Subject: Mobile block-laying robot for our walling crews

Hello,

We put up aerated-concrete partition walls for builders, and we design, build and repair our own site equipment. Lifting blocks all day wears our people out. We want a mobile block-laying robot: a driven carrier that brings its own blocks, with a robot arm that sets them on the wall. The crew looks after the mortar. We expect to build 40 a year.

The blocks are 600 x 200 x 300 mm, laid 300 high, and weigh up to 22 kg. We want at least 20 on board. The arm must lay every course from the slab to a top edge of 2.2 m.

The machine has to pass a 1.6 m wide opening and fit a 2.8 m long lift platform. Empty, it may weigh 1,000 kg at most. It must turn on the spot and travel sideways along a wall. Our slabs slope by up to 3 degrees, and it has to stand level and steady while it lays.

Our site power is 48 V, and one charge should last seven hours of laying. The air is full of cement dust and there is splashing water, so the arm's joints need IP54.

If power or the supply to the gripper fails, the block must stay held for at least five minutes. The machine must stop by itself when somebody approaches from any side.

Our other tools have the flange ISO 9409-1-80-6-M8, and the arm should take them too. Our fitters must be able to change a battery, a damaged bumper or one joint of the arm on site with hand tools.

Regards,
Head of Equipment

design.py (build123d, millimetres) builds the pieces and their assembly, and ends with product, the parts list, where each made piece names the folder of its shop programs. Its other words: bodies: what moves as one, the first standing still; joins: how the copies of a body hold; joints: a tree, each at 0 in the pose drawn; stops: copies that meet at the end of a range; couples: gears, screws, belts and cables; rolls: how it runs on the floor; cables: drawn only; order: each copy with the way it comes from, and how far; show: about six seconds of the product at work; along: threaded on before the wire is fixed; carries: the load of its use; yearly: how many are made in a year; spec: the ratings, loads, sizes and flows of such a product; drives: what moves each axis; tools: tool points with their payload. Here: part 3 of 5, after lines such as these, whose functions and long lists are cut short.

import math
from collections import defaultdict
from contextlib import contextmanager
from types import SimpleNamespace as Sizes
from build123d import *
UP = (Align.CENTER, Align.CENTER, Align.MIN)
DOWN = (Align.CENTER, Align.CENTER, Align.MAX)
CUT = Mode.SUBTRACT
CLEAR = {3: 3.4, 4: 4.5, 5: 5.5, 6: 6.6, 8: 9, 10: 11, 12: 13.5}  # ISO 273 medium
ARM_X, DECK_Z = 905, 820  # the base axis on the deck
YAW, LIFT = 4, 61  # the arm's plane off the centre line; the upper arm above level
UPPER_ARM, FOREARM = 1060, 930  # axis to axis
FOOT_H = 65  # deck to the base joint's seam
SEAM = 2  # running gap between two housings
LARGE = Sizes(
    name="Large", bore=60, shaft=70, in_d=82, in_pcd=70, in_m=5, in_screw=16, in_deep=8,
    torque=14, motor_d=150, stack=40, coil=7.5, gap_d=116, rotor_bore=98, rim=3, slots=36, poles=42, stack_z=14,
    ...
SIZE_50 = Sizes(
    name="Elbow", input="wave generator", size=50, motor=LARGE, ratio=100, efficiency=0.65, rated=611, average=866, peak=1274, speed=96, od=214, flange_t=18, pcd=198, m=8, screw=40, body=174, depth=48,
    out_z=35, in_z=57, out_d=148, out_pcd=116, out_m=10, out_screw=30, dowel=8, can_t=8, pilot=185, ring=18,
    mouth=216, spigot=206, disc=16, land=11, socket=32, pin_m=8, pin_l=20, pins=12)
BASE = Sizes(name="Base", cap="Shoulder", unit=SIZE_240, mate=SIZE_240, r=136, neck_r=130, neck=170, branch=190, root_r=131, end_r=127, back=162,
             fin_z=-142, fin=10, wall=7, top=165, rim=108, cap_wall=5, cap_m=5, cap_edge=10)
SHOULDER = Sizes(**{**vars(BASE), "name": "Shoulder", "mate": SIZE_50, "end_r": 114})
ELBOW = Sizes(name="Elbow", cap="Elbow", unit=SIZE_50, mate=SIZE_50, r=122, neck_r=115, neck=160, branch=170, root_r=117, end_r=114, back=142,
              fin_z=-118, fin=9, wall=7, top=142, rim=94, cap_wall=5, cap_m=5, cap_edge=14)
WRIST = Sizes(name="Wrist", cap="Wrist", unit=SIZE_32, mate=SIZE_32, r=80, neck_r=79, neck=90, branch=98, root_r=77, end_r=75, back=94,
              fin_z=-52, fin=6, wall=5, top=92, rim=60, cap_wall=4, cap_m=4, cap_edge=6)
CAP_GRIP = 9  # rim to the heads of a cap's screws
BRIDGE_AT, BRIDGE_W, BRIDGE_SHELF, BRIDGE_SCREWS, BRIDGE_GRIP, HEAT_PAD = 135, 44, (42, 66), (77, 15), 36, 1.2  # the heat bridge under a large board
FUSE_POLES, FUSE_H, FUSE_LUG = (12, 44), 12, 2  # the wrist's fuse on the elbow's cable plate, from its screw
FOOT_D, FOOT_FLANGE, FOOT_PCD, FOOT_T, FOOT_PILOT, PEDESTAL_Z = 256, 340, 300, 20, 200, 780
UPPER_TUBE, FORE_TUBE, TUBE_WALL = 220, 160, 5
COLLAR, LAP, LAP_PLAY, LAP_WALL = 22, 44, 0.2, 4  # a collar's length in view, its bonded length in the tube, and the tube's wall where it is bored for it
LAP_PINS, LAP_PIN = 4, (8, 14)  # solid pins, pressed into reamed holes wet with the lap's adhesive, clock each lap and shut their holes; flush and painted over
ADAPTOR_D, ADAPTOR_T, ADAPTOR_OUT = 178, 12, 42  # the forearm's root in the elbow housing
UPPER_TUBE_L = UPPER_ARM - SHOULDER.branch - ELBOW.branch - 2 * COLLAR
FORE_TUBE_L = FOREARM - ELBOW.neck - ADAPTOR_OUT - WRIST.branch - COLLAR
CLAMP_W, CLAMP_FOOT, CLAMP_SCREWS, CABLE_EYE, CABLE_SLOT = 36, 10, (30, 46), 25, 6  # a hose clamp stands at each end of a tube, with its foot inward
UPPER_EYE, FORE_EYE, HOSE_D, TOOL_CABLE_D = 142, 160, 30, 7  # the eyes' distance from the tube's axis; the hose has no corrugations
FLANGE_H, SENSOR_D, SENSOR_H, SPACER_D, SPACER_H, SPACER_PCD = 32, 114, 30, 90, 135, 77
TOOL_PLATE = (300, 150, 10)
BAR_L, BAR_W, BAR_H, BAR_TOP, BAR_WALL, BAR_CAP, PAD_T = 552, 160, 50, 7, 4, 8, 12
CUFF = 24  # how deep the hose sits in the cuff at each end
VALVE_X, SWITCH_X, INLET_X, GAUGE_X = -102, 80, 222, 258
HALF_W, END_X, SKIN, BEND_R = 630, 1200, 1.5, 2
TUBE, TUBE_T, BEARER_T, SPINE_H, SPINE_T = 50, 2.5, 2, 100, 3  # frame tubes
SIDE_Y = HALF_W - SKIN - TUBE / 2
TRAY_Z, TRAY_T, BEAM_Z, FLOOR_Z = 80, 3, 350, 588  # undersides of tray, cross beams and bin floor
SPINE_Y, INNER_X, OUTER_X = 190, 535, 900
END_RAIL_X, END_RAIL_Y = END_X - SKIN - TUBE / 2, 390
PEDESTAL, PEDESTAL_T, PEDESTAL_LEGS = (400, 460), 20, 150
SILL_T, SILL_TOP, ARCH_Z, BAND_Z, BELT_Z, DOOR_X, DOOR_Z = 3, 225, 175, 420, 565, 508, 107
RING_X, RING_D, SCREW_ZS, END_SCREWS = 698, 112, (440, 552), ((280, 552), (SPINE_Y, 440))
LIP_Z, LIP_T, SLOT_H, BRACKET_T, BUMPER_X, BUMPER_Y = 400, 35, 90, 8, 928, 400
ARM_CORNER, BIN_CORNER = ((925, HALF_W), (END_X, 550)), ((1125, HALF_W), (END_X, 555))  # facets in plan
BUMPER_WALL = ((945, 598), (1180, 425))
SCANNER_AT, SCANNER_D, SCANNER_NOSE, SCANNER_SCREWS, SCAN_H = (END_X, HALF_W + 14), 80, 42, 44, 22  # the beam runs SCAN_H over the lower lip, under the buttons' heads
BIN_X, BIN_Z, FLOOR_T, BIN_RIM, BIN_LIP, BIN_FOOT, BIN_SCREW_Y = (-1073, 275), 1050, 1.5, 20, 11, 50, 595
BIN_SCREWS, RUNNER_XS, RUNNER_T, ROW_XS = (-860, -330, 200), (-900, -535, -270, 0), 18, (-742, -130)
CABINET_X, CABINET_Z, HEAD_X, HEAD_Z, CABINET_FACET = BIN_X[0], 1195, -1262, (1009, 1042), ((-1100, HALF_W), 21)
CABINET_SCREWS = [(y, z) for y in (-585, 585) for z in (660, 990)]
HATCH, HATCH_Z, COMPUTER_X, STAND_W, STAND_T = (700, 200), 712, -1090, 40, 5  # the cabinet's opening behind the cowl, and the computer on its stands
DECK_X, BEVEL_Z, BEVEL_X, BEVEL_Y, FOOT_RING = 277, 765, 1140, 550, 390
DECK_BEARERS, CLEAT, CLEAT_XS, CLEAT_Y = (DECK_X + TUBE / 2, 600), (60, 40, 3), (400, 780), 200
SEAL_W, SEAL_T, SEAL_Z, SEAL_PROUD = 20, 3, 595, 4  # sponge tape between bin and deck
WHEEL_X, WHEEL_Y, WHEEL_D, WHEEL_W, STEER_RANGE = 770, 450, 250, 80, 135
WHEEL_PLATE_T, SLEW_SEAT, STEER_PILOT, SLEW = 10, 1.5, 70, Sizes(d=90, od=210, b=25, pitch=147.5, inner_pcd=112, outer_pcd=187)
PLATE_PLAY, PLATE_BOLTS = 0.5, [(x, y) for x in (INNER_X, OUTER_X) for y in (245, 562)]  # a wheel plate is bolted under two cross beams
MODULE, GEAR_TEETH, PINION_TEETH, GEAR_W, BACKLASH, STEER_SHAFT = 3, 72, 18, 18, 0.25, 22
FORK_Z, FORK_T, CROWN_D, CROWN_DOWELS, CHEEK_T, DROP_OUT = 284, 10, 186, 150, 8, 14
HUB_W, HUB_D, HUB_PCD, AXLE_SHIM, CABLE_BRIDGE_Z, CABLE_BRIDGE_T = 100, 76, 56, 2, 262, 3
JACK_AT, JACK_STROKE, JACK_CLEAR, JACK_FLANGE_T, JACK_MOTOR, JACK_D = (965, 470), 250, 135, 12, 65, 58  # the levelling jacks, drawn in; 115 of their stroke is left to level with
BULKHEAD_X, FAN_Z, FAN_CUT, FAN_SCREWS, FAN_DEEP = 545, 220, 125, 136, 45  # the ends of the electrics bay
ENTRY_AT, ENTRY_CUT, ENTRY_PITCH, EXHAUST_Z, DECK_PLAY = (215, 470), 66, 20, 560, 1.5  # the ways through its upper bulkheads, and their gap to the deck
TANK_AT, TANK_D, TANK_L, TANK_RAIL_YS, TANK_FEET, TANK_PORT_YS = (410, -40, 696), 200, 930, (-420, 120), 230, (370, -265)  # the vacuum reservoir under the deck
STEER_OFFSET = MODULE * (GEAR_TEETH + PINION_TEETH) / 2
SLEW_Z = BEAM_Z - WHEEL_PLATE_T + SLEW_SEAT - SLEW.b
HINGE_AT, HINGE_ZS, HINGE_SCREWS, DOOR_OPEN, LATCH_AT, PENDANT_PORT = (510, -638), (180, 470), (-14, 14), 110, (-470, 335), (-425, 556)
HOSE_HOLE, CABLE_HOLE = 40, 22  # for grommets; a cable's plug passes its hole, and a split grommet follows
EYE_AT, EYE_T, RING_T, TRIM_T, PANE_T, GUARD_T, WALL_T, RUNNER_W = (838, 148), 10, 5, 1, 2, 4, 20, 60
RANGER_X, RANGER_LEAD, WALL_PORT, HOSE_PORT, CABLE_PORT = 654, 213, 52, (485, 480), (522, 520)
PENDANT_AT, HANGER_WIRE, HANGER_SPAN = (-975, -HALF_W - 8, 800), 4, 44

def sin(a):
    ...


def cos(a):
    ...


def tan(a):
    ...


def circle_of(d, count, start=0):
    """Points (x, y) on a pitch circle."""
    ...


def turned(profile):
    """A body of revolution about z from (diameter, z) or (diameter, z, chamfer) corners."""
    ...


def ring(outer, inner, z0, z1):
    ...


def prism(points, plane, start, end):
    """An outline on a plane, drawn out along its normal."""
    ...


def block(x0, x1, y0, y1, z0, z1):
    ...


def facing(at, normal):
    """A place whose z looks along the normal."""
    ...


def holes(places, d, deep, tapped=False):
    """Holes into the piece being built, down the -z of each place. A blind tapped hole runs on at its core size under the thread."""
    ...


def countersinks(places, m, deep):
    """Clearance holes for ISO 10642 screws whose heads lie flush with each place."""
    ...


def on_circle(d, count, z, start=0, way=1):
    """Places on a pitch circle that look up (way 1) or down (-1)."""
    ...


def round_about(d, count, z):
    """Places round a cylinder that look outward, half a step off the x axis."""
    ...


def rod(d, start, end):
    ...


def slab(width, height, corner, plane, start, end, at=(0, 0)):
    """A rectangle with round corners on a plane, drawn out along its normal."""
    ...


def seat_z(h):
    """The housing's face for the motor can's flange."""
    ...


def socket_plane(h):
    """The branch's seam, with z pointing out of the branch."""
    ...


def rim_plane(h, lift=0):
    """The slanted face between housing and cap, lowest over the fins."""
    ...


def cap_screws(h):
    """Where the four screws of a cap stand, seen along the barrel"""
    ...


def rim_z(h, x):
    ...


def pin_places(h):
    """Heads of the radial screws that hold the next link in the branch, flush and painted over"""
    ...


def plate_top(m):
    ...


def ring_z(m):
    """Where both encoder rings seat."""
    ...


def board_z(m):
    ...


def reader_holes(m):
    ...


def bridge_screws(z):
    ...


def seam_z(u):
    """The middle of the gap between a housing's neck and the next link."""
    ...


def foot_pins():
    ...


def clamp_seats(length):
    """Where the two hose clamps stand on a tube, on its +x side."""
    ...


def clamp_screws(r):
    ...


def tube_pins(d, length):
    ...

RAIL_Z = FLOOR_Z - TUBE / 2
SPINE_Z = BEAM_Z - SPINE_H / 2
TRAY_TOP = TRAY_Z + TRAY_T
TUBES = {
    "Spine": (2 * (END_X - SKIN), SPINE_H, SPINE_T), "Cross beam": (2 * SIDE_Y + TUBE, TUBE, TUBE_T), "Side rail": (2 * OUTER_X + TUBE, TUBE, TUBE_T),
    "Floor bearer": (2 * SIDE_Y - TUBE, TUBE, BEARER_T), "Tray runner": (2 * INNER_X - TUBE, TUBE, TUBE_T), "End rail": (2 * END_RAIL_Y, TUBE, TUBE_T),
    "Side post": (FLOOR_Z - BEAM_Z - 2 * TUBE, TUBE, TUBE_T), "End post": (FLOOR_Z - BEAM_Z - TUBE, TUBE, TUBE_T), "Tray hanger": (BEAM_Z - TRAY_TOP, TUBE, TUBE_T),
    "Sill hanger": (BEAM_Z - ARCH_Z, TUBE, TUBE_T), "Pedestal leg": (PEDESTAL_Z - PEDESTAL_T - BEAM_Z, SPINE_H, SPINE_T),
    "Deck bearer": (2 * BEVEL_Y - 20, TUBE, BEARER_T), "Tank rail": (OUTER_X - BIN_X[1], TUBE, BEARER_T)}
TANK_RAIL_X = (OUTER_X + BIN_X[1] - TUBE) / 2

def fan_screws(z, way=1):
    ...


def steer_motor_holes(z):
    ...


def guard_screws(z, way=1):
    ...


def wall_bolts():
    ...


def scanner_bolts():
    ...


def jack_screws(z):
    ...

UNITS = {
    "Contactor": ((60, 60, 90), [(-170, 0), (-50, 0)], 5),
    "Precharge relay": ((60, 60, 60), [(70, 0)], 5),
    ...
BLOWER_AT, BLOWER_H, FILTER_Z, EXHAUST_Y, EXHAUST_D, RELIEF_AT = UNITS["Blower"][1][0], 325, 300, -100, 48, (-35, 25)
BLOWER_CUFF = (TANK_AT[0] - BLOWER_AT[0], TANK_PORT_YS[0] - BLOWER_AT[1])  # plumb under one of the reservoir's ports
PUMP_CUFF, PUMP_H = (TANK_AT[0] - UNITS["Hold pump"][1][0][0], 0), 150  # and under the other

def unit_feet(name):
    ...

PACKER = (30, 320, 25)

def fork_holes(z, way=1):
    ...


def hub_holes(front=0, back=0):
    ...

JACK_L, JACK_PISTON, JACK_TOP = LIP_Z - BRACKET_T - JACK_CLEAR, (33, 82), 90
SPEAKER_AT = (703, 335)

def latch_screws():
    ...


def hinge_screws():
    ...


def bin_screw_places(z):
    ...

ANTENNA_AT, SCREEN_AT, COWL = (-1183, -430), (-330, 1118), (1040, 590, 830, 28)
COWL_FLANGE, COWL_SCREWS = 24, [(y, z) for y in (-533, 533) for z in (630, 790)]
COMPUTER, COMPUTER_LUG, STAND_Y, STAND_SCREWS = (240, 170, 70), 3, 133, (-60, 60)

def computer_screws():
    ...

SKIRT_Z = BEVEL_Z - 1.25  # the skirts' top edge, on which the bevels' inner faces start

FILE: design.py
def bevel_corners(piece, hand=1):
    """Corners of a bevel's inner face; the bevels meet skirts, top and each other edge to edge, for outside corner welds."""
    (x0, y0), (x1, y1) = ARM_CORNER
    facet, top = math.degrees(math.atan2(y0 - y1, x1 - x0)), DECK_Z - SKIN
    side, end, peak = (x0 - SKIN * tan(facet / 2), y0 - SKIN, SKIRT_Z), (x1 - SKIN, y1 - SKIN * tan(45 - facet / 2), SKIRT_Z), (BEVEL_X, BEVEL_Y, top)
    corners = {"Deck bevel": [(DECK_X, *side[1:]), side, peak, (DECK_X, BEVEL_Y, top)], "Deck corner": [side, end, peak],
               "Deck end bevel": [(end[0], -end[1], SKIRT_Z), end, peak, (BEVEL_X, -BEVEL_Y, top)]}
    return [Vector(x, hand * y, z) for x, y, z in corners[piece]]


def bevel_plane(piece, hand=1):
    """A bevel's middle plane; it is turned over for the other hand."""
    a, b, c = bevel_corners(piece, hand)[:3]
    normal = (b - a).cross(c - a).normalized()
    return Plane(a + normal * math.copysign(SKIN / 2, normal.Z), x_dir=b - a, z_dir=normal)


def deck_bevel(piece):
    """Flat in x and y, with y up the slope."""
    with BuildPart() as strip:
        add(prism([tuple(bevel_plane(piece).to_local_coords(p))[:2] for p in bevel_corners(piece)], Plane.XY, -SKIN / 2, SKIN / 2))
    return strip.part


def make_deck_bevel():
    return deck_bevel("Deck bevel")


def make_deck_corner():
    return deck_bevel("Deck corner")


def make_deck_end_bevel():
    return deck_bevel("Deck end bevel")


def make_deck_seal():
    """Stuck on the bin's wall along the deck's edge, and drawn free; the deck squeezes it by a third. Flat in x and y, which are the carrier's y and z."""
    top, knee = DECK_Z + SEAL_PROUD, BEVEL_Z + SEAL_PROUD
    half = [(BEVEL_Y, top), (HALF_W, knee), (HALF_W, SEAL_Z), (HALF_W - SEAL_W, SEAL_Z), (HALF_W - SEAL_W, knee - SEAL_W / 2), (BEVEL_Y - SEAL_W / 4, top - SEAL_W)]
    with BuildPart() as tape:
        add(prism(half + [(-y, z) for y, z in reversed(half)], Plane.XY, 0, SEAL_T))
    return tape.part


def deck_screws(z):
    return [Pos(x, y, z) for x, y in circle_of(FOOT_RING - 22, 4, 45)]


def make_deck_top():
    """About the arm's axis."""
    with BuildPart() as top:
        add(block(DECK_X - ARM_X, BEVEL_X - ARM_X, -BEVEL_Y, BEVEL_Y, -SKIN, 0))
        holes([Pos()], FOOT_FLANGE + 6, SKIN)
        holes(deck_screws(0), CLEAR[6], SKIN)
        for (x, y), d in ((HOSE_PORT, HOSE_HOLE), (CABLE_PORT, CABLE_HOLE)):  # grommets of hose and tool cable
            holes([Pos(x - ARM_X, y)], d, SKIN)
    return top.part


def make_foot_ring():
    with BuildPart() as part:
        add(ring(FOOT_RING, FOOT_D + 3, 0, RING_T))
        countersinks(deck_screws(RING_T), 6, RING_T)
    return part.part


# ================================================================ carrier: bought electrics
def socket_w(length):
    return min(0.4 * length, 60)


def tray_unit(name):
    """A case on a base plate with lugs, and its sockets on top."""
    (length, width, height), _, m = UNITS[name]
    with BuildPart() as case:
        add(slab(length + 44, width, 5, Plane.XY, 0, 3))
        add(slab(length, width, 6, Plane.XY, 0, height))
        holes([Pos(x, y, 3) for x, y in unit_feet(name)], CLEAR[m], 3)
        if name == "Blower":  # motor, side channel ring and the filter over the inlet; the silencer; the cuffs for both hoses
            add(turned([(0, height), (140, height), (140, 150), (250, 150, 20), (250, 230, 20), (140, 230), (140, FILTER_Z, 5), (0, FILTER_Z)]))
            add([rod(40, (*BLOWER_CUFF, FILTER_Z), (*BLOWER_CUFF, BLOWER_H)), rod(EXHAUST_D, (0, EXHAUST_Y, 200), (0, EXHAUST_Y, BLOWER_H))])
            holes([Pos(*BLOWER_CUFF, BLOWER_H), Pos(0, EXHAUST_Y, BLOWER_H)], HOSE_D + 0.4, CUFF)
            holes([Pos(*RELIEF_AT, FILTER_Z)], 20, 14)
        else:
            with Locations(*[(way * length / 4, 0, height) for way in ((-1,) if name == "Hold pump" else (-1, 1))]):
                Box(socket_w(length), 36, 8, align=UP)
        if name == "Hold pump":  # the cuff for its hose
            add(rod(40, (*PUMP_CUFF, height), (*PUMP_CUFF, PUMP_H)))
            holes([Pos(*PUMP_CUFF, PUMP_H)], HOSE_D + 0.4, CUFF)
        if name == "Brake release":  # key, axis selector and hold-to-run button look at the door
            add([rod(20, (x, -width / 2, z), (x, -width / 2 - 12, z)) for x, z in ((-16, 54), (16, 54), (0, 30))])
    return case.part


def make_filter_fan():
    """Its bezel and filter mat lie on z = 0, and the fan behind."""
    with BuildPart() as fan:
        add(slab(FAN_SCREWS + 16, FAN_SCREWS + 16, 6, Plane.XY, 0, 20))
        add(slab(FAN_CUT - 3, FAN_CUT - 3, 8, Plane.XY, -FAN_DEEP, 0))
        holes([Pos(0, 0, 16)], FAN_CUT - 11, FAN_DEEP + 16)
        with Locations((0, 0, 20)), GridLocations(0, 14, 1, 8):
            Box(FAN_CUT - 11, 8, 5, align=DOWN, mode=CUT)
        holes(fan_screws(0, -1), 5, 12)
    return fan.part


PORT_M, PORT_L, AIR_BORE, TANK_BOSS, CHECK_L, SHUT_OFF = 30, 12, 22, 110, 80, Sizes(side=70, length=80, boss=45, coil_d=44, coil=45)
TRAP = Sizes(d=96, head=62, bowl=175, inlet_z=-42, cuff_x=HOSE_PORT[0] - TANK_AT[0])  # the filter under the suction valve
VALVE_PORT = Plane((0, -SHUT_OFF.boss, HOSE_PORT[1] - TANK_AT[1] - TANK_L / 2), x_dir=(-1, 0, 0), z_dir=(0, 1, 0)).location  # it looks up into the valve


def tank_feet():
    return [Pos(way * TANK_FEET / 2, y - TANK_AT[1], FLOOR_Z + 4 - TANK_AT[2]) for y in TANK_RAIL_YS for way in (-1, 1)]


def tank_ports():
    """Toward the blower, the hold pump and the tool."""
    return [*[facing((0, y - TANK_AT[1], -TANK_BOSS), (0, 0, -1)) for y in TANK_PORT_YS], Plane((0, TANK_L / 2, 0), x_dir=(-1, 0, 0), z_dir=(0, 1, 0)).location]


def make_vacuum_reservoir():
    """A welded aluminium tank along y, on two saddles."""
    low = FLOOR_Z - TANK_AT[2]
    drum = lambda d, half: Plane.XZ * turned([(0, -half), (d, -half, 30), (d, half, 30), (0, half)])
    with BuildPart() as tank:
        add(drum(TANK_D, TANK_L / 2))
        for y in TANK_RAIL_YS:
            add([slab(TANK_FEET + 24, 40, 5, Plane.XY, low, low + 4, (0, y - TANK_AT[1])), slab(120, 6, 2, Plane.XY, low, -TANK_D / 4, (0, y - TANK_AT[1]))])
        add(drum(TANK_D - 5, TANK_L / 2 - 2.5), mode=CUT)
        with Locations(*tank_ports()):
            Cylinder(22, PORT_L + 4, align=DOWN)
        holes(tank_ports(), PORT_M, PORT_L + 4)
        holes(tank_feet(), CLEAR[5] + 1, 4)
    return tank.part


def make_non_return_valve():
    """It shuts when its blower or pump stops; its cuff for the hose looks along +z."""
    return turned([(AIR_BORE, -PORT_L), (PORT_M, -PORT_L, 0.8), (PORT_M, 0), (48, 0, 1), (48, CHECK_L - 30, 3), (40, CHECK_L - 30), (40, CHECK_L), (HOSE_D + 0.4, CHECK_L), (HOSE_D + 0.4, CHECK_L - CUFF),
                   (AIR_BORE, CHECK_L - CUFF)])


def make_suction_valve():
    """Open without current; it shuts the suction off from the release until the pad lies on the next block. Its port for the filter looks along -y."""
    v, way = SHUT_OFF, VALVE_PORT.position.Z
    with BuildPart() as valve:
        add(slab(v.side, v.side, 8, Plane.XY, 0, v.length))
        add([turned([(0, -PORT_L), (PORT_M, -PORT_L, 0.8), (PORT_M, 0), (0, 0)]), rod(v.coil_d, (0, 0, v.length), (0, 0, v.length + v.coil)), rod(44, (0, 0, way), (0, -v.boss, way))])
        add([rod(AIR_BORE + 2, (0, 0, -PORT_L), (0, 0, way + 15)), rod(AIR_BORE, (0, 0, way), (0, -v.boss, way))], mode=CUT)
        holes([VALVE_PORT * Rot(180, 0, 0)], PORT_M, PORT_L + 4)
    return valve.part


def make_vacuum_filter():
    """It hangs by its stem, with its cuff beside it; grit and water stay in the bowl, which has a drain and unscrews at the far door. The element isn't drawn"""
    t = TRAP
    bend, cuff = (t.cuff_x, 0, t.inlet_z), Pos(t.cuff_x, 0)
    with BuildPart() as trap:
        add(turned([(0, PORT_L), (PORT_M, PORT_L, 0.8), (PORT_M, 0), (t.d, 0, 6), (t.d, -t.head), (t.d - 8, -t.head), (t.d - 8, -t.bowl, 12), (16, -t.bowl), (16, -t.bowl - 15), (0, -t.bowl - 15)]))
        add([rod(32, (0, 0, t.inlet_z), bend), rod(40, (t.cuff_x, 0, t.inlet_z - 18), cuff.position)])
        add(turned([(0, PORT_L), (AIR_BORE, PORT_L), (AIR_BORE, -12), (t.d - 14, -12), (t.d - 14, 3 - t.bowl, 11), (0, 3 - t.bowl)]), mode=CUT)
        add([rod(AIR_BORE, (0, 0, t.inlet_z), bend), rod(AIR_BORE + 2, (t.cuff_x, 0, t.inlet_z - 14), cuff.position)], mode=CUT)
        holes([cuff], HOSE_D + 0.4, CUFF)
    return trap.part


def make_relief_valve():
    """It sets the working vacuum, and lets cooling air into the blower when a block covers every hole of the pad."""
    with BuildPart() as valve:
        add(turned([(14, -10), (20, -10, 0.8), (20, 0), (34, 0), (34, 55, 3), (0, 55), (0, 35), (14, 35)]))
        holes(round_about(34, 4, 24), 10, 14)
    return valve.part


# ================================================================ pendant
PENDANT_FACE = 52


def make_pendant_case():
    """Its back lies on z = 0 and y is up; a handle arches over its top."""
    with BuildPart() as case:
        add(prism([(-136, -84, 16), (132, -84, 16), (140, 10, 200), (138, 98, 22), (52, 98, 20), (26, 82, 20), (-132, 82, 22), (-142, -10, 200)], Plane.XY, 0, PENDANT_FACE))
        fillet(case.faces().filter_by(Plane.XY).edges(), 7)
        with BuildSketch(Plane.XY.offset(8)):
            with Locations((-10, 40)):
                Ellipse(100, 80)
                Ellipse(78, 66, mode=CUT)
            Rectangle(300, 150, mode=CUT)
        extrude(amount=14)
        add(slab(176, 106, 3, Plane.XY, PENDANT_FACE - 2, PENDANT_FACE, (-6, -4)), mode=CUT)
        add([rod(20, (118, -70, 26), (144, -96, 26)), rod(25, (132, -84, 26), (140, -92, 26)), rod(13, (144, -96, 26), (150, -102, 26))])  # gland, its nut and the cord's sleeve
        add(rod(30, (50, 68, PENDANT_FACE - 5), (50, 68, PENDANT_FACE + 8)))  # mode switch
    return case.part


def make_pendant_screen():
    return slab(175, 105, 3, Plane.XY, PENDANT_FACE - 2, PENDANT_FACE - 0.5, (-6, -4))


def make_pendant_keys():
    keys = [(-113, 42 - 17 * k, 16, 9) for k in range(7)] + [(106, 40 - 15 * k, 22, 9) for k in range(8)] + [(-78 + 20 * k, -68, 12, 9) for k in range(6)]
    with BuildPart() as pad:
        add([slab(w, h, 3, Plane.XY, PENDANT_FACE, PENDANT_FACE + 2, (x, y)) for x, y, w, h in keys])
    return pad.part

def make_pendant_stop():
    with BuildPart() as button:
        with Locations((102, 70, PENDANT_FACE)):
            add(turned([(0, 0), (24, 0), (24, 8), (34, 8), (34, 18, 4), (0, 18)]))
    return button.part


def make_pendant_enabling_switch():
    """Under the fingers, on the back"""
    return slab(22, 70, 8, Plane.XY, -6, 0, (-60, -4))


HANGER_R = BEND_R + SKIN + HANGER_WIRE / 2  # the wire hugs the rim


def hanger_path():
    """Corners of the wire: over the bin's rim, down, out and up as a hook, and back the same way."""
    r, hook = HANGER_WIRE / 2, PENDANT_AT[2] + 103.25 - HANGER_WIRE / 2 - BIN_Z
    leg = [(BIN_RIM + r, -22), (BIN_RIM + r, r), (-r, r), (-r, hook), (-34, hook), (-52, hook + 12)]
    return [(-HANGER_SPAN / 2, y, z) for y, z in leg] + [(HANGER_SPAN / 2, y, z) for y, z in reversed(leg)]


def make_pendant_hanger():
    with BuildPart() as hanger:
        with BuildLine() as path:
            FilletPolyline(*hanger_path(), radius=HANGER_R)
        with BuildSketch(Plane(hanger_path()[0], z_dir=(0, 0, 1))):
            Circle(HANGER_WIRE / 2)
        sweep(path=path.wire())
    return hanger.part


# ================================================================ where every copy goes, and in what order
X, Y, Z = Vector(1, 0, 0), Vector(0, 1, 0), Vector(0, 0, 1)
CARRIER = "carrier"
PLACES, BODIES, SCREWS = defaultdict(list), {CARRIER: []}, {}
ORDER, JOINS, JOINTS, COUPLES, DRIVES, STOPS, CABLES = [[]], [], [], [], [], [], []


def frame(origin, x, z):
    return Plane(Vector(origin), x_dir=x, z_dir=z).location


def point(place, *p):
    return (place * Pos(*p)).position


def heading(place, *d):
    return point(place, *d) - place.position


def xyz(v):
    return [round(c, 4) for c in v]


def copy(piece, place, body=CARRIER):
    PLACES[piece].append(place)
    BODIES.setdefault(body, []).append(f"{piece}-{len(PLACES[piece])}")
    return BODIES[body][-1]


def step(names, way, travel, *then):
    """The next step: the copies come from travel along way, and before that by the moves then."""
    if then:
        ORDER[-1].append({"put": list(names), "path": [xyz(move) for move in (Vector(way).normalized() * travel, *then)]})
    else:
        ORDER[-1].append({"put": list(names), "from": xyz(Vector(way).normalized()), "travel": travel} if way else {"put": list(names)})
    return names


def fit(piece, place, way=None, travel=100, body=CARRIER, **joins):
    """Adds a copy as the next step; weld=[...], glue=... and the like name what it is joined to."""
    name = step([copy(piece, place, body)], way, travel)[0]
    for how, others in joins.items():
        JOINS.extend([name, other, how] for other in ([others] if isinstance(others, str) else others))
    return name


def screws(standard, m, length, places, body=CARRIER, travel=0, then=()):
    """Every screw goes in with medium threadlocker, which also seals its thread."""
    piece = f"{SCREW_NAMES[standard]} M{m}x{length}"
    SCREWS[piece] = (standard, m, length)
    ways = defaultdict(list)
    for place in places:
        ways[tuple(xyz(heading(place, 0, 0, 1)))].append(copy(piece, place, body))
    for way, names in ways.items():
        step(names, way, travel + length + 5, *then)


SCREW_NAMES = {"ISO4762": "Cap screw", "ISO7380": "Button screw", "ISO10642": "Countersunk screw", "ISO4026": "Set screw"}


@contextmanager
def aside(name, way, travel, *then):
    """What is fitted inside this block is built aside, and then goes on as one."""
    ORDER.append([])
    yield
    steps = ORDER.pop()
    ORDER[-1].append({"group": name, "steps": steps})
    step(["@" + name], way, travel, *then)


def hinge(name, on, moves, at, axis, **more):
    JOINTS.append({"name": name, "type": "hinge", "on": on, "moves": moves, "at": xyz(at), "axis": xyz(axis), **more})


SIGNS = [(sx, sy) for sx in (1, -1) for sy in (-1, 1)]
WORLD, HALF_TURN = Location(), Rot(0, 0, 180)


def mirrored(sx, sy, z):
    """Lays a flat piece, drawn at +x +y about its middle plane, into another corner."""
    return frame((0, 0, z), X * sx, Z * sx * sy)


def across(x, z):
    return frame((x, 0, z), Y, Z)


def standing(x, y, z, out):
    """An upright tube whose drilled wall looks along out."""
    return frame((x, y, z), Z, Z.cross(-out))


def bulkhead(sx):
    """The inner face of a bulkhead at its fan, looking out of the bay."""
    return frame((sx * BULKHEAD_X, 0, FAN_Z), Y * sx, X * sx)


def upper_wall(sx):
    """The inner face of an upper bulkhead, with its origin on the floor."""
    return frame((sx * BULKHEAD_X, 0, 0), Y * sx, X * sx)


def weld_frame():
    tray = fit("Tray", Pos(0, 0, TRAY_Z))
    low = TRAY_TOP + TUBE / 2
    ends = {sx: fit("Floor bearer", across(sx * INNER_X, low), Z, weld=tray) for sx in (1, -1)}
    for sy in (-1, 1):
        fit("Tray runner", Pos(0, sy * SPINE_Y, low), Z, weld=[tray, *ends.values()])
    hangers = {(sx, sy): fit("Tray hanger", standing(sx * INNER_X, sy * SIDE_Y, (TRAY_TOP + BEAM_Z) / 2, Y * sy), Z, weld=[tray, ends[sx]]) for sx, sy in SIGNS}
    walls = {sx: fit("Bulkhead", bulkhead(sx), Z, 300, weld=[ends[sx], hangers[sx, -1], hangers[sx, 1]]) for sx in (1, -1)}
    beams = {sx * INNER_X: fit("Cross beam", across(sx * INNER_X, BEAM_Z + TUBE / 2), Z, weld=[hangers[sx, -1], hangers[sx, 1], walls[sx]]) for sx in (1, -1)}
    spines = {sy: fit("Spine", Pos(0, sy * SPINE_Y, SPINE_Z), X, 2000, weld=list(beams.values())) for sy in (-1, 1)}
    beams |= {sx * OUTER_X: fit("Cross beam", across(sx * OUTER_X, BEAM_Z + TUBE / 2), Z, weld=list(spines.values())) for sx in (1, -1)}
    stubs, inner_posts, posts = {}, {}, defaultdict(list)
    for sx, sy in SIGNS:
        stubs[sx, sy] = fit("Sill hanger", standing(sx * OUTER_X, sy * SIDE_Y, (ARCH_Z + BEAM_Z) / 2, Y * sy), Y * sy, weld=beams[sx * OUTER_X])
        for x in (sx * INNER_X, sx * OUTER_X):
            posts[sy].append(fit("Side post", standing(x, sy * SIDE_Y, (BEAM_Z + FLOOR_Z) / 2, Y * sy), Z, weld=beams[x]))
        inner_posts[sx, sy] = posts[sy][-2]
        post = fit("End post", standing(sx * END_RAIL_X, sy * SPINE_Y, (BEAM_Z + FLOOR_Z - TUBE) / 2, X * sx), Z, weld=spines[sy])
        posts["end", sx].append(post)
        fit("Bumper bracket", mirrored(sx, sy, LIP_Z - BRACKET_T / 2), Z, 200, weld=[beams[sx * OUTER_X], post])
    legs = [fit("Pedestal leg", standing(ARM_X + dx, sy * SPINE_Y, (BEAM_Z + PEDESTAL_Z - PEDESTAL_T) / 2, Y), Z, 300, weld=spines[sy]) for dx in (-PEDESTAL_LEGS, PEDESTAL_LEGS) for sy in (-1, 1)]
    rails = [fit("Side rail", Pos(0, sy * SIDE_Y, RAIL_Z) * (HALF_TURN if sy > 0 else WORLD), Z, weld=posts[sy]) for sy in (-1, 1)]
    uppers = {sx: fit(piece, upper_wall(sx), Z, 450, weld=[beams[sx * INNER_X], *[inner_posts[sx, sy] for sy in (-1, 1)]]) for sx, piece in ((1, "Arm end bulkhead"), (-1, "Bin end bulkhead"))}
    bearers = {x: fit("Floor bearer", across(x, RAIL_Z), Z, 300, weld=rails + [uppers[-1]] * (x == -INNER_X)) for x in (*RUNNER_XS, BIN_X[1] - TUBE)}
    tank_rails = [fit("Tank rail", Pos(TANK_RAIL_X, y, RAIL_Z), X, 1000, weld=bearers[BIN_X[1] - TUBE]) for y in TANK_RAIL_YS]
    fit("Floor bearer", across(OUTER_X, RAIL_Z), Z, 300, weld=rails + tank_rails)
    end_rails = {sx: fit("End rail", frame((sx * END_RAIL_X, 0, RAIL_Z), Y * sx, Z), Z, weld=posts["end", sx]) for sx in (1, -1)}
    for sy in (-1, 1):
        fit("Computer stand", Pos(0, sy * STAND_Y), Z, weld=end_rails[-1])
    fit("Pedestal plate", Pos(ARM_X, 0, PEDESTAL_Z), Z, weld=legs)
    sills = {sy: fit("Sill", frame((0, sy * (HALF_W - SKIN), 0), X * -sy, Y * sy), Y * sy, weld=[tray, *[part[sx, sy] for part in (hangers, stubs) for sx in (1, -1)]]) for sy in (-1, 1)}
    for sx, sy in SIGNS:
        fit("Tie-down eye", frame((sx * EYE_AT[0], sy * (HALF_W - SKIN - EYE_T / 2), EYE_AT[1]), X * sx, Y * -sx), -Z, 180, weld=[sills[sy], stubs[sx, sy]])
    return hangers, sills, uppers


def rivet_nuts(m, seats, then=()):
    ways = defaultdict(list)
    for seat in seats:
        within = lambda name, place: all(abs(c) < size / 2 for c, size in zip((place.inverse() * seat * Pos(0, 0, -1)).position, (TUBES[name][0], TUBE, TUBES[name][1])))
        host = next((f"{name}-{n}" for name in TUBES for n, place in enumerate(PLACES[name], 1) if within(name, place)), "Tray-1")
        nut = copy(f"Rivet nut M{m}", seat)
        JOINS.append([nut, host, "crimp"])
        ways[tuple(xyz(heading(seat, 0, 0, 1))), math.copysign(850, seat.position.Y) * (host == "Tray-1")].append(nut)
    for (way, by_door), nuts in ways.items():
        if by_door:
            step(nuts, way, 70, Y * by_door)
        else:
            step(nuts, way, 20, *then)


def plate_bolts(sx, sy, z):
    """A wheel plate's two pairs of bolts, each with its way in; those under the inner beam come down through the bay."""
    return [([facing((sx * x, sy * y, z), -Z) for x, y in PLATE_BOLTS if x == beam], then) for beam, then in ((INNER_X, [X * -100 * sx, Z * 700]), (OUTER_X, []))]


def set_rivet_nuts():
    feet = lambda size: [Pos(x + dx, y + dy, TRAY_TOP) for name, (_, spots, m) in UNITS.items() if m == size for x, y in spots for dx, dy in unit_feet(name)]
    sides = [facing((sx * x, sy * (HALF_W - SKIN), z), Y * sy) for sx, sy in SIGNS for x in (INNER_X, OUTER_X) for z in SCREW_ZS]
    ends = [facing((sx * (END_X - SKIN), sy * y, z), X * sx) for sx, sy in SIGNS for y, z in END_SCREWS]
    hinges = [turn * Pos(*HINGE_AT, z) * p * Pos(0, 0, -2) for turn in (WORLD, HALF_TURN) for z in HINGE_ZS for p in hinge_screws()]
    rivet_nuts(5, feet(5) + sides + ends + hinges + bin_screw_places(FLOOR_Z) + [Pos(*TANK_AT) * p * Pos(0, 0, -4) for p in tank_feet()])
    rivet_nuts(6, feet(6))
    for corner in SIGNS:
        for seats, then in plate_bolts(*corner, BEAM_Z):
            rivet_nuts(8, seats, then)


def fit_doors(hangers):
    for side, turn, sy in (("near", WORLD, -1), ("far", HALF_TURN, 1)):
        body, latch, out = f"{side} door", f"{side} latch", Y * sy
        with aside(body, out, 100):
            door = fit("Door", turn, body=body)
            for z in HINGE_ZS:
                place = turn * Pos(*HINGE_AT, z)
                leaves = step([copy("Hinge fixed leaf", place), copy("Hinge door leaf", place, body)], heading(turn, 1, 0, 0), 60)
                JOINS.append([leaves[1], door, "weld"])
            fit("Door window", turn * frame((0, -HALF_W, 0), X, -Y), out, 30, body, glue=door)
        screws("ISO4762", 5, 16, [turn * Pos(*HINGE_AT, z) * p for z in HINGE_ZS for p in hinge_screws()], then=[Vector(0, -300 * sy, 400)], travel=30)
        inner = turn * frame((LATCH_AT[0], SKIN - HALF_W, LATCH_AT[1]), X, -Y)
        parts = step([copy("Latch case", inner, body), copy("Latch cam", inner * Pos(0, -22, 0), latch)], -out, 10, X * sy * -100, Z * 130, -out * 50, Z * 300)
        screws("ISO7380", 4, 8, [turn * p for p in latch_screws()], body)
        hinge(latch, body, latch, point(inner, 0, -22, 0), out, range=[0, 90], holds_by=parts)
        hinge(body, CARRIER, body, point(turn, *HINGE_AT, 0), Z, range=[0, DOOR_OPEN], after={latch: 90}, holds_by=[parts[1], hangers[sy, sy]])
        STOPS.extend([{"joint": body, "at": DOOR_OPEN, "between": leaves}, {"joint": latch, "at": 90, "between": parts}])
    for way in (-1, 1):
        fit("Rail grommet", facing((PENDANT_PORT[0], way * TUBE / 2 - SIDE_Y, PENDANT_PORT[1]), Y * way), Y * way, 20, press="Side rail-1")


WHEELS = []


def fit_wheel_unit(sx, sy):
    name = f"{'arm' if sx > 0 else 'bin'} end {'near' if sy < 0 else 'far'}"
    fork, wheel, pinion = f"{name} fork", f"{name} wheel", f"{name} pinion"
    at = Pos(sx * WHEEL_X, sy * WHEEL_Y) * (WORLD if sy > 0 else HALF_TURN)
    # The wheel's load presses the plate against both beams; where welding has left them out of line, it is shimmed
    fit("Wheel plate" if sx == sy else "Mirrored wheel plate", Pos(sx * WHEEL_X, sy * WHEEL_Y) * mirrored(sx, sy, BEAM_Z - WHEEL_PLATE_T / 2), X * sx, 700)
    for seats, then in plate_bolts(sx, sy, BEAM_Z - WHEEL_PLATE_T):
        screws("ISO4762", 8, 30, seats, then=then)
    step([copy("Slew outer ring", at * Pos(0, 0, SLEW_Z)), copy("Slew inner ring", at * Pos(0, 0, SLEW_Z), fork)], -Z, 240)
    screws("ISO4762", 8, 25, [at * p for p in on_circle(SLEW.outer_pcd, 6, SLEW_Z + 8.6, 0, -1)])
    axle = at * frame((0, 0, WHEEL_D / 2), X, -Y)
    with aside(fork, -Z, 240):
        crown = fit("Fork crown", at * Pos(0, 0, FORK_Z), body=fork)
        cheeks = [fit("Fork cheek", axle * Pos(0, 0, z), -Z, 50, fork, weld=crown) for z in (HUB_W / 2 + AXLE_SHIM, -HUB_W / 2 - CHEEK_T)]
        fit("Cable bridge", at * Pos(0, -AXLE_SHIM / 2, CABLE_BRIDGE_Z), X, 150, fork, weld=cheeks)
        for seat in on_circle(CROWN_DOWELS, 2, FORK_Z + 2):
            fit("Dowel 8x16", at * seat, Z, 20, fork, press=crown)
        gear = fit("Steering gear", at * Pos(0, 0, FORK_Z + FORK_T), Z, 50, fork)
    screws("ISO4762", 8, 50, [at * p for p in fork_holes(FORK_Z, -1)], fork)
    fit("Gear guard", at, -Z, 280)
    screws("ISO7380", 5, 10, [at * p for p in guard_screws(BEAM_Z - WHEEL_PLATE_T - SKIN, -1)], travel=70)
    hub, tyre = step([copy("Hub motor", axle, fork), copy("Drive wheel", axle, wheel)], -Z, 260)
    fit("Axle shim", axle * Pos(0, 0, HUB_W / 2), -Z, 100, fork)
    screws("ISO4762", 8, 20, [axle * p for p in hub_holes(AXLE_SHIM + CHEEK_T, CHEEK_T)], fork)
    motor = at * Pos(0, -STEER_OFFSET, BEAM_Z)
    with aside(pinion, Z, 300):
        case, shaft = step([copy("Steering motor", motor), copy("Steering shaft", motor, pinion)], None, 0)
        seat = motor * Pos(0, 0, FORK_Z + FORK_T - 1 - BEAM_Z)
        small = fit("Steering pinion", seat, -Z, 60, pinion)
        screws("ISO4026", 6, 8, [seat * facing((STEER_SHAFT / 2 + 2.5 + 8, 0, 34), (1, 0, 0))], pinion)
    screws("ISO4762", 6, 16, [at * p for p in steer_motor_holes(BEAM_Z + 10)])
    hinge(f"{name} steering", CARRIER, fork, at.position, Z, range=[-STEER_RANGE, STEER_RANGE])
    hinge(pinion, CARRIER, pinion, motor.position, Z)
    hinge(wheel, fork, wheel, axle.position, Y)
    COUPLES.append({"follows": pinion, "drive": f"{name} steering", "ratio": -GEAR_TEETH / PINION_TEETH, "between": [small, gear]})
    DRIVES.extend([{"joint": f"{name} steering", "by": [case, shaft], "rated": 120, "peak": 240, "speed": 90, "brake": True},
                   {"joint": wheel, "by": [hub, tyre], "rated": 70, "peak": 180, "speed": 370, "brake": True}])
    WHEELS.append([wheel, tyre])
    return at, fork


def jack_at(sx, sy):
    return frame((sx * JACK_AT[0], sy * JACK_AT[1], LIP_Z - BRACKET_T), X * sx, Z)


def fit_jack(sx, sy):
    """The four jacks level the carrier by the tilt sensor before the arm lays, so that it can't rock on its hard wheels."""
    name, at = f"{'arm' if sx > 0 else 'bin'} end {'near' if sy < 0 else 'far'} jack", jack_at(sx, sy)
    parts = step([copy("Jack case", at), copy("Jack rod", at, name)], -Z, 260 + JACK_TOP)
    screws("ISO4762", 8, 20, [at * p for p in jack_screws(-JACK_FLANGE_T)])
    JOINTS.append({"name": name, "type": "slide", "on": CARRIER, "moves": name, "at": xyz(at.position), "axis": xyz(-Z), "range": [0, JACK_STROKE]})
    STOPS.extend({"joint": name, "at": end, "between": parts} for end in (0, JACK_STROKE))
    DRIVES.append({"joint": name, "by": parts, "rated": 7500, "peak": 12000, "speed": 60, "brake": True})


def fit_electrics(walls):
    for sx, sy in SIGNS:
        fit("Cable entry", upper_wall(sx) * Pos(sx * sy * ENTRY_AT[0], ENTRY_AT[1], SKIN), X * sx, 20, press=walls[sx])
    fit("Hose grommet", upper_wall(1) * Pos(BLOWER_AT[1] + EXHAUST_Y, EXHAUST_Z, SKIN), X, 20, press=walls[1])
    for sx in (1, -1):  # both fans blow filtered air into the shut bay; it leaves by the gaps round doors and deck at about 2 m/s, and keeps the dust out
        step([copy("Filter fan", bulkhead(sx) * Pos(0, 0, SKIN))], X * sx, FAN_DEEP + TUBE / 2, -Z * 320)
        screws("ISO7380", 5, 10, [bulkhead(sx) * p for p in fan_screws(0, -1)], travel=60, then=[Z * 600])
    for name, (_, spots, m) in UNITS.items():
        for x, y in spots:
            out = Y * math.copysign(850, y)  # all go in at the doors
            low, lift, length = TRAY_TOP, 54 if abs(y) < SPINE_Y else 25, 16
            if name == "Battery":  # it slides in on its packers, over the sill's edge
                step([copy("Battery packer", Pos(x + dx, y, low)) for dx in sorted({dx for dx, _ in unit_feet(name)})], Z, lift, out)
                low, lift, length = low + PACKER[2], 1, 45
            step([copy(name, Pos(x, y, low))], Z, lift, out)
            screws("ISO4762", m, length, [Pos(x + dx, y + dy, low + 3) for dx, dy in unit_feet(name)], travel=50, then=[out])
    fit("Relief valve", Pos(*BLOWER_AT, TRAY_TOP) * Pos(*RELIEF_AT, FILTER_Z), Z, 20)


def fit_vacuum():
    tank = Pos(*TANK_AT)
    with aside("reservoir", Z, 300):
        fit("Vacuum reservoir", tank)
        for piece, port in zip(("Non-return valve", "Non-return valve", "Suction valve"), tank_ports()):
            fit(piece, tank * port, heading(port, 0, 0, 1), 20)
        fit("Vacuum filter", tank * port * VALVE_PORT, -Z, 20)
    screws("ISO4762", 5, 16, [tank * p for p in tank_feet()])


def fit_button(piece, place, grip, ring=None):
    out = heading(place, 0, 0, 1)
    if ring:
        fit(ring, place * Pos(0, 0, -3), out, 30)
    fit(piece, place, out, 70)
    fit("Panel nut", place * Pos(0, 0, -grip - 5), -out, 110)


def fit_corner(sx, sy, sills):
    corner, end, side = (ARM_CORNER, "Arm end", sy) if sx > 0 else (BIN_CORNER, "Bin end", -sy)
    turn, out = WORLD if sx > 0 else HALF_TURN, Y * sy
    face = lambda x, z, proud: frame((sx * x, sy * (HALF_W + proud), z), X * -sy, out)
    with aside(f"{end} panel {sy}", Vector(sx, sy, 0), 150):
        panel = fit(f"{end} {'near' if sy < 0 else 'far'} panel", turn)
        band = fit("Band", frame((0, sy * (HALF_W + SKIN / 2), 0), X * sx, Y * -sx), out, 30)
        for angle in (0, 180):
            fit("Trim arc", face(RING_X, (BAND_Z + BELT_Z) / 2, SKIN) * Rot(0, 0, angle), out, 30, glue=band)
        fit_button("Start button" if sx > 0 else "Stop button", face(RING_X, (BAND_Z + BELT_Z) / 2, SKIN + 3), 3 + 2 * SKIN, "Start ring" if sx > 0 else "Stop ring")
        if sx > 0:
            (x0, y0), (x1, y1) = corner
            along = Vector(x1 - x0, sy * (y1 - y0), 0).normalized()
            inward = along.cross(Z) * sy
            fit("Arch guard", frame(Vector(x0, sy * y0, 0) + inward * (SKIN + GUARD_T / 2), along, along.cross(Z)), inward, 30, glue=panel)
        elif sy < 0:
            fit("Speaker", frame((-SPEAKER_AT[0], SKIN - HALF_W, SPEAKER_AT[1]), X, Y), Y, 50, glue=panel)
    screws("ISO7380", 5, 16, [face(x, z, SKIN) for x in (INNER_X, OUTER_X) for z in SCREW_ZS] + [facing((sx * END_X, sy * y, z), X * sx) for y, z in END_SCREWS])
    fit("Range sensor", face(RANGER_X, SILL_TOP, SILL_T - SKIN), out, 30, glue=sills[sy])


def fit_bumper(sx, sy):
    """It slides in under bin or deck, and is screwed from below, so that it can be changed with the bodywork on."""
    lip, out, top = f"{'Bin end' if sx < 0 else 'Arm end'} lip", Vector(sx, sy, 0), LIP_Z + 2 * LIP_T + SLOT_H
    fit("Lower scanner lip" if sx == sy else lip, mirrored(sx, sy, LIP_Z + LIP_T / 2), out, 300)
    (xa, ya), (xb, yb) = BUMPER_WALL
    fit("Bumper wall", frame((sx * (xa + xb) / 2, sy * (ya + yb) / 2, LIP_Z + LIP_T + SLOT_H / 2), (sx * (xb - xa), sy * (yb - ya), 0), Z), out, 300)
    if sx == sy:
        fit("Scanner", Pos(sx * SCANNER_AT[0], sy * SCANNER_AT[1], LIP_Z + LIP_T) * (WORLD if sx > 0 else HALF_TURN), out, 200)
        screws("ISO4762", 5, 45, [facing((sx * x, sy * y, LIP_Z), -Z) for x, y in scanner_bolts()])
    with aside(f"upper lip {sx} {sy}", out, 300):
        upper = fit("Upper scanner lip" if sx == sy else lip, mirrored(sx, sy, top - LIP_T / 2))
        for x, y in wall_bolts():
            fit("Bumper insert", Pos(sx * x, sy * y, top), Z, 30, press=upper)
    screws("ISO4762", 8, 160, [facing((sx * x, sy * y, LIP_Z - BRACKET_T), -Z) for x, y in wall_bolts()])


COMPUTER_AT = frame((COMPUTER_X, 0, HATCH_Z), Y, -X)


def fit_bin():
    top = FLOOR_Z + FLOOR_T
    with aside("bin", Z, 500):
        floor = fit("Bin floor", WORLD)
        near = fit("Bin near side", WORLD, Z, 60, weld=floor)
        walls = [fit(f"Bin {name} wall", WORLD, Y, 60, weld=[near, floor]) for name in ("cabinet", "arm")]
        fit("Bin far side", WORLD, Y, 60, weld=[*walls, floor])
        hanger = fit("Pendant hanger", Pos(PENDANT_AT[0] - 10, -HALF_W, BIN_Z), Z, 30, weld=near)
    screws("ISO7380", 5, 16, bin_screw_places(top + SKIN))
    runners = [fit("Floor runner", frame((x, 0, top), Y, Z), Z, 500, glue=floor) for x in RUNNER_XS]
    with aside("cabinet", -X, 250):
        hood = fit("Cabinet hood", WORLD)
        for y, z in COWL_SCREWS:
            fit("Clinch nut", facing((SKIN - END_X, y, z), X), X, 10, press=hood)
        for side, sy in (("near", -1), ("far", 1)):
            with aside(f"cabinet {side} side", Y * sy, 100):
                sheet = fit(f"Cabinet {side} side", WORLD, weld=hood)
                for y, z in CABINET_SCREWS:
                    if y * sy > 0:
                        fit("Clinch nut", facing((CABINET_X - SKIN, y, z), -X), -X, 10, press=sheet)
        fit_button("Antenna", Pos(*ANTENNA_AT, CABINET_Z), SKIN)
        fit_button("Status screen", frame((HEAD_X, *SCREEN_AT), Y, -X), SKIN)
    screws("ISO7380", 5, 10, [facing((BIN_X[0] + SKIN, y, z), X) for y, z in CABINET_SCREWS])
    fit("Computer", COMPUTER_AT, -X, 200)  # through the hatch
    screws("ISO7380", 5, 10, [COMPUTER_AT * p for p in computer_screws()], travel=120)
    fit("Vent cowl", WORLD, -X, 50)
    screws("ISO7380", 5, 10, [facing((-END_X - SKIN, y, z), -X) for y, z in COWL_SCREWS])
    return hanger, runners


def fit_deck():
    fit("Deck seal", frame((BIN_X[1], 0, 0), Y, X), X, 10, glue="Bin arm wall-1")
    with aside("deck", X, SEAL_T, Z * 400):  # it comes down clear of the seal, and is pushed home against it
        top = fit("Deck top", Pos(ARM_X, 0, DECK_Z))
        end, skirts = fit("Deck end bevel", bevel_plane("Deck end bevel").location, X, 50, weld=top), []
        for side, sy in (("near", -1), ("far", 1)):
            bevel = fit("Deck bevel", bevel_plane("Deck bevel", sy).location, Y * sy, 50, weld=top)
            corner = fit("Deck corner", bevel_plane("Deck corner", sy).location, Y * sy + Z, 50, weld=[bevel, end])
            skirts.append(fit(f"Deck {side} skirt", WORLD, Vector(0, sy, -1), 50, weld=[bevel, corner, end, *skirts]))
            for x in CLEAT_XS:
                fit("Deck cleat", Pos(x, sy * (HALF_W - SKIN - CLEAT[1] / 2), FLOOR_Z), -Z, 40, weld=skirts[-1])
            fit("Deck cleat", Pos(END_X - SKIN - CLEAT[1] / 2, sy * CLEAT_Y, FLOOR_Z) * Rot(0, 0, 90), -Z, 40, weld=skirts[-1])
        for x in DECK_BEARERS:
            fit("Deck bearer", across(x, DECK_Z - SKIN - TUBE / 2), -Z, 300, weld=top)
    fit("Hose grommet", Pos(*HOSE_PORT, DECK_Z), Z, 20, press=top)
    fit("Cable grommet", Pos(*CABLE_PORT, DECK_Z), Z, 20, press=top)
    fit("Foot ring", Pos(ARM_X, 0, DECK_Z), Z)
    screws("ISO10642", 6, 16, [Pos(ARM_X, 0) * p for p in deck_screws(DECK_Z + RING_T)])


# ---------------------------------------------------------------- the arm in its pose
OUT, SIDE = Vector(-cos(YAW), -sin(YAW), 0), Vector(-sin(YAW), cos(YAW), 0)
RISE = OUT * cos(LIFT) + Z * sin(LIFT)
FOOT_AT = frame((ARM_X, 0, DECK_Z + FOOT_H), SIDE, Z)
J1 = frame(FOOT_AT.position + Z * BASE.neck, SIDE, Z)
J2 = frame(J1.position + SIDE * (BASE.branch + SHOULDER.neck), RISE, SIDE)
J3 = frame(J2.position + RISE * UPPER_ARM, -RISE, SIDE)
BEND = frame(J3.position - SIDE * (ELBOW.neck + ELBOW.branch), SIDE, -OUT)
J4 = frame(BEND.position + OUT * FOREARM, -OUT, -SIDE)
J5 = frame(J4.position + SIDE * (WRIST.neck + WRIST.branch), -SIDE, -OUT)
J6 = frame(J5.position + OUT * (WRIST.neck + WRIST.branch), -OUT, Z)
TOOL_AT = frame(J6.position - Z * WRIST.neck, X, Z)
BAR_AT = TOOL_AT * Pos(0, 0, -FLANGE_H - SENSOR_H - SPACER_H - TOOL_PLATE[2] - BAR_H)
SPOUT = BAR_AT * Pos(INLET_X, 0, BAR_H) * Rot(0, 0, -35)
MODULES = {}


def socket(place, h):
    return place * socket_plane(h).location


def fit_cap(place, h, body):
    up = heading(place, 0, 0, 1)
    fit(f"{h.cap} gasket", place * rim_plane(h).location, up, 80, body)
    fit(f"{h.cap} cap", place, up, 110, body)
    screws("ISO4762", h.cap_m, 20, [place * Pos(x, y, rim_z(h, x) + CAP_GRIP) for x, y in cap_screws(h)], body, 90)


def fit_module(name, place, h, body, seam, driven):
    """Builds a joint into the housing at place, on body. Its output takes its angle from seam and belongs to driven."""
    u, m, rotor = h.unit, h.unit.motor, f"{name} rotor"
    up, unit, side = heading(place, 0, 0, 1), u.name, m.name
    at = place * Pos(0, 0, seat_z(h) - u.can_t)
    out, motor = seam * Pos(0, 0, -seam_z(u)), at * Pos(0, 0, u.in_z)
    fit(f"{h.name} housing", place, body=body)
    with aside(f"{name} drive", -up, 280):
        _, output, fast = step([copy(f"{unit} reducer case", at, body), copy(f"{unit} reducer output", out, driven), copy(f"{unit} {u.input}", at, rotor)], None, 0)
        fit(f"Dowel {u.dowel}x{2 * u.dowel}", out * Pos(u.out_pcd / 2, 0, -u.out_z - u.dowel), -up, 30, driven, press=output)
        shaft = fit(f"{side} rotor shaft", motor, up, 30, rotor)
        screws("ISO4762", m.in_m, m.in_screw, [motor * p for p in on_circle(m.in_pcd, 6, m.hub_t)], rotor, 100)
        stack = motor * Pos(0, 0, m.stack_z)
        magnets = fit(f"{side} magnet ring", stack, up, 110, rotor, glue=shaft)
        with aside(f"{name} stator", up, 190):
            can = fit(f"{unit} motor can", at, body=body)
            stator, _ = step([copy(f"{side} stator", stack, body), copy(f"{side} windings", stack, body)], up, 60)
            JOINS.append([stator, can, "glue"])
        fit(f"{side} rear plate", motor, up, 70, body)
        screws("ISO4762", m.plate_m, m.plate_screw, [motor * p for p in on_circle(m.plate_pcd, 4, plate_top(m), 20)], body)
        seat = motor * Pos(0, 0, m.can_z)
        _, inner = step([copy(f"{side} rotor bearing outer", seat, body), copy(f"{side} rotor bearing inner", seat, rotor)], up, 70)
        fit(f"{side} wave spring", seat * Pos(0, 0, m.bearing[2]), up, 60, body)
        back = motor * Pos(0, 0, plate_top(m))
        JOINS.append([inner, shaft, "press"])
        step([copy(f"{side} brake", back, body), copy(f"{side} brake disc", back, rotor)], up, 60)
        screws("ISO4762", m.brake_m, m.brake_screw, [back * p for p in on_circle(m.brake_pcd, 3, m.brake_h, 30)], body)
    screws("ISO4762", u.m, u.screw, [at * p for p in on_circle(u.pcd, 12, -u.flange_t, 15, -1)], body, 40)
    fit(f"{unit} lip seal", at * Pos(0, 0, -u.out_z - u.land + 0.5), -up, 30, body, press=f"{h.name} housing-{len(PLACES[h.name + ' housing'])}")
    with aside(f"{name} output", -up, 240):
        flange = fit(f"{unit} output flange", out, body=driven)
        tube = fit(f"{unit} wire tube", out, up, 40, driven, press=flange)
    screws("ISO4762", u.out_m, u.out_screw, [out * p for p in on_circle(u.out_pcd, 12, -u.out_z - u.disc, 15, -1)], driven, 30)
    rings = motor * Pos(0, 0, ring_z(m))
    seat = rings * Pos(0, 0, -m.tube_bearing[2])
    outer, _ = step([copy(f"{side} tube bearing outer", seat, rotor), copy(f"{side} tube bearing inner", seat, driven)], up, 150)
    JOINS.append([outer, shaft, "press"])
    fit(f"{side} rotor encoder ring", rings, up, 130, rotor, glue=shaft)
    fit(f"{side} output encoder ring", rings, up, 130, driven, glue=tube)
    fit(f"{side} encoder reader", back * Pos(0, 0, m.brake_h), up, 130, body)
    screws("ISO4762", 3, m.reader_screw, [back * p * Pos(0, 0, m.ring_t + 4) for p in reader_holes(m)], body, 110)
    if m is LARGE:
        seat = back * Rot(0, 0, BRIDGE_AT)
        bridge = fit("Heat bridge", seat, up, 150, body)
        screws("ISO4762", 4, 45, [seat * p for p in bridge_screws(BRIDGE_GRIP)], body, 100)
        fit("Heat pad", seat * Pos(0, 0, m.post - 1), up, 120, body, glue=bridge)
    posts = [motor * p for p in on_circle(m.plate_pcd, 3, plate_top(m), 60)]
    step([copy(f"Standoff M4x{m.post}", p, body) for p in posts], up, 170)
    board = motor * Pos(0, 0, board_z(m))
    fit(f"{side} drive board", board, up, 120, body)
    posts = [p * Pos(0, 0, m.post + m.board_t) for p in posts]
    if m.cable_post:
        step([copy(f"Standoff M4x{m.cable_post}", p, body) for p in posts], up, 120)
        fit("Cable plate", board * Pos(0, 0, m.board_t + m.cable_post), up, 100, body)
        posts = [p * Pos(0, 0, m.cable_post + SKIN) for p in posts]
    if name == "elbow":  # the cores grow thinner here
        fit("Wrist fuse", board * Pos(-m.plate_pcd / 2, 0, m.board_t + m.cable_post + SKIN), up, 100, body)
        screws("ISO4762", 4, 10, [posts.pop(1) * Pos(0, 0, FUSE_LUG)], body, 80)
    screws("ISO4762", 4, 8, posts, body, 80)
    hinge(rotor, body, rotor, place.position, up)
    COUPLES.append({"follows": rotor, "drive": name, "ratio": -u.ratio, "between": [fast, output], "unit": True})
    all_day = min(round(m.torque * u.ratio * u.efficiency), u.average)  # what the motor gives, up to the reducer's largest average torque
    DRIVES.append({"joint": name, "by": [stator, magnets], "rated": all_day, "peak": u.peak, "speed": u.speed, "brake": True})
    MODULES[name] = Sizes(place=place, h=h, body=body, driven=driven, out=out, motor=motor, board=board)


def pin(place, h, body):
    screws("ISO10642", h.mate.pin_m, h.mate.pin_l, [place * p for p in pin_places(h)], body)


def fit_clamps(piece, tube, d, length, body):
    for seat in clamp_seats(length):
        fit(piece, tube * seat, heading(tube, 1, 0, 0), 40, body)
        screws("ISO4762", 5, 16, [tube * seat * p for p in clamp_screws(d / 2 + CLAMP_FOOT)], body)


def pin_laps(tube, place, d, length, ends, body):
    for k, spot in enumerate(tube_pins(d, length)):
        fit("Dowel 8x14", place * spot * Pos(0, 0, -0.3 - LAP_PIN[1]), heading(place * spot, 0, 0, 1), 20, body, press=[tube, ends[k // LAP_PINS]])


UPPER_TUBE_AT = frame(J2.position + RISE * (SHOULDER.branch + COLLAR), RISE.cross(SIDE) * -1, RISE)
FORE_TUBE_AT = frame(BEND.position + OUT * (ELBOW.neck + ADAPTOR_OUT), Z, OUT)


def fit_foot():
    fit("Dowel 10x30", FOOT_AT * Pos(FOOT_PCD / 2, 0, PEDESTAL_Z - DECK_Z - FOOT_H - 15), Z, 40, press="Pedestal plate-1")
    fit("Foot", FOOT_AT, Z, 60)
    screws("ISO4762", 12, 40, [FOOT_AT * p for p in on_circle(FOOT_PCD, 8, PEDESTAL_Z + FOOT_T - DECK_Z - FOOT_H, 22.5)])
    tall = DECK_Z - SKIN - PEDESTAL_Z
    step([copy("Deck standoff", Pos(ARM_X, 0) * p) for p in deck_screws(PEDESTAL_Z)], Z, tall + 10)

def build_arm():
    with aside("base joint", None, 0):
        fit_module("base", J1, BASE, "base link", FOOT_AT, CARRIER)
    with aside("shoulder joint", SIDE, 60):
        fit_module("shoulder", J2, SHOULDER, "upper arm", socket(J1, BASE), "base link")
    pin(J1, BASE, "base link")
    with aside("upper arm tube", RISE, 60):
        tube = fit("Upper arm tube", UPPER_TUBE_AT, body="upper arm")
        collars = [fit("Upper arm collar", seam, way, 60, "upper arm", glue=tube) for seam, way in ((socket(J2, SHOULDER), -RISE), (socket(J3, ELBOW), RISE))]
        pin_laps(tube, UPPER_TUBE_AT, UPPER_TUBE, UPPER_TUBE_L, collars, "upper arm")
        fit_clamps("Upper arm clamp", UPPER_TUBE_AT, UPPER_TUBE, UPPER_TUBE_L, "upper arm")
    pin(J2, SHOULDER, "upper arm")
    with aside("elbow joint", RISE, 60):
        fit_module("elbow", J3, ELBOW, "upper arm", socket(BEND, ELBOW), "forearm")
    pin(J3, ELBOW, "upper arm")
    with aside("forearm", -SIDE, 60):
        shell = fit("Elbow housing", BEND, body="forearm")
        seat = BEND * Pos(0, 0, seat_z(ELBOW))
        root = fit("Forearm root", seat, OUT, 80, "forearm")
        screws("ISO4762", 8, 30, [seat * p for p in on_circle(SIZE_50.pcd, 12, -ADAPTOR_T, 15, -1)], "forearm", 110)
        fit("Forearm ring", BEND * Pos(0, 0, SEAM / 2 - ELBOW.neck), OUT, 110, "forearm", glue=shell)
        tube = fit("Forearm tube", FORE_TUBE_AT, OUT, 60, "forearm", glue=root)
        end = fit("Forearm collar", socket(J4, WRIST), OUT, 60, "forearm", glue=tube)
        pin_laps(tube, FORE_TUBE_AT, FORE_TUBE, FORE_TUBE_L, (root, end), "forearm")
        fit_clamps("Forearm clamp", FORE_TUBE_AT, FORE_TUBE, FORE_TUBE_L, "forearm")
    pin(BEND, ELBOW, "forearm")
    with aside("wrist pitch joint", OUT, 40):
        fit_module("wrist pitch", J4, WRIST, "forearm", socket(J5, WRIST), "pitch link")
    pin(J4, WRIST, "forearm")
    with aside("wrist turn joint", SIDE, 40):
        fit_module("wrist turn", J5, WRIST, "pitch link", socket(J6, WRIST), "turn link")
    pin(J5, WRIST, "pitch link")
    with aside("tool roll joint", OUT, 40):
        fit_module("tool roll", J6, WRIST, "turn link", TOOL_AT, "tool")
    pin(J6, WRIST, "turn link")
    for place, h, body in [(j.place, j.h, j.body) for j in MODULES.values()] + [(BEND, ELBOW, "forearm")]:
        fit_cap(place, h, body)


def fit_arm():
    with aside("arm", Z, 60):
        build_arm()
    screws("ISO10642", 8, 20, [FOOT_AT * p for p in foot_pins()])
    # Ranges are counted from the pose, and are those of the bare arm; the elbow's is 165 degrees either side of straight
    # On the carrier the safety controller holds each axis to its working limits, which hose, deck and bin allow, and keeps the links out of the bin's walls
    # It takes each angle from that joint's own safety channel, by a bus that neither the drive boards' processors nor the robot controller are on
    for name, on, moves, joint, axis, bare, working in (
            ("base", CARRIER, "base link", J1, Z, (-360, 360), (-135, 135)),
            ("shoulder", "base link", "upper arm", J2, SIDE, (-360, 360), (-70, 60)),
            ("elbow", "upper arm", "forearm", J3, SIDE, (LIFT - 165, LIFT + 165), (-80, LIFT)),
            ("wrist pitch", "forearm", "pitch link", J4, SIDE, (-360, 360), (-100, 100)),
            ("wrist turn", "pitch link", "turn link", J5, -OUT, (-360, 360), (-45, 45)),
            ("tool roll", "turn link", "tool", J6, Z, (-360, 360), (-135, 135))):
        hinge(name, on, moves, joint.position, axis, range=list(bare), working_limits=list(working))
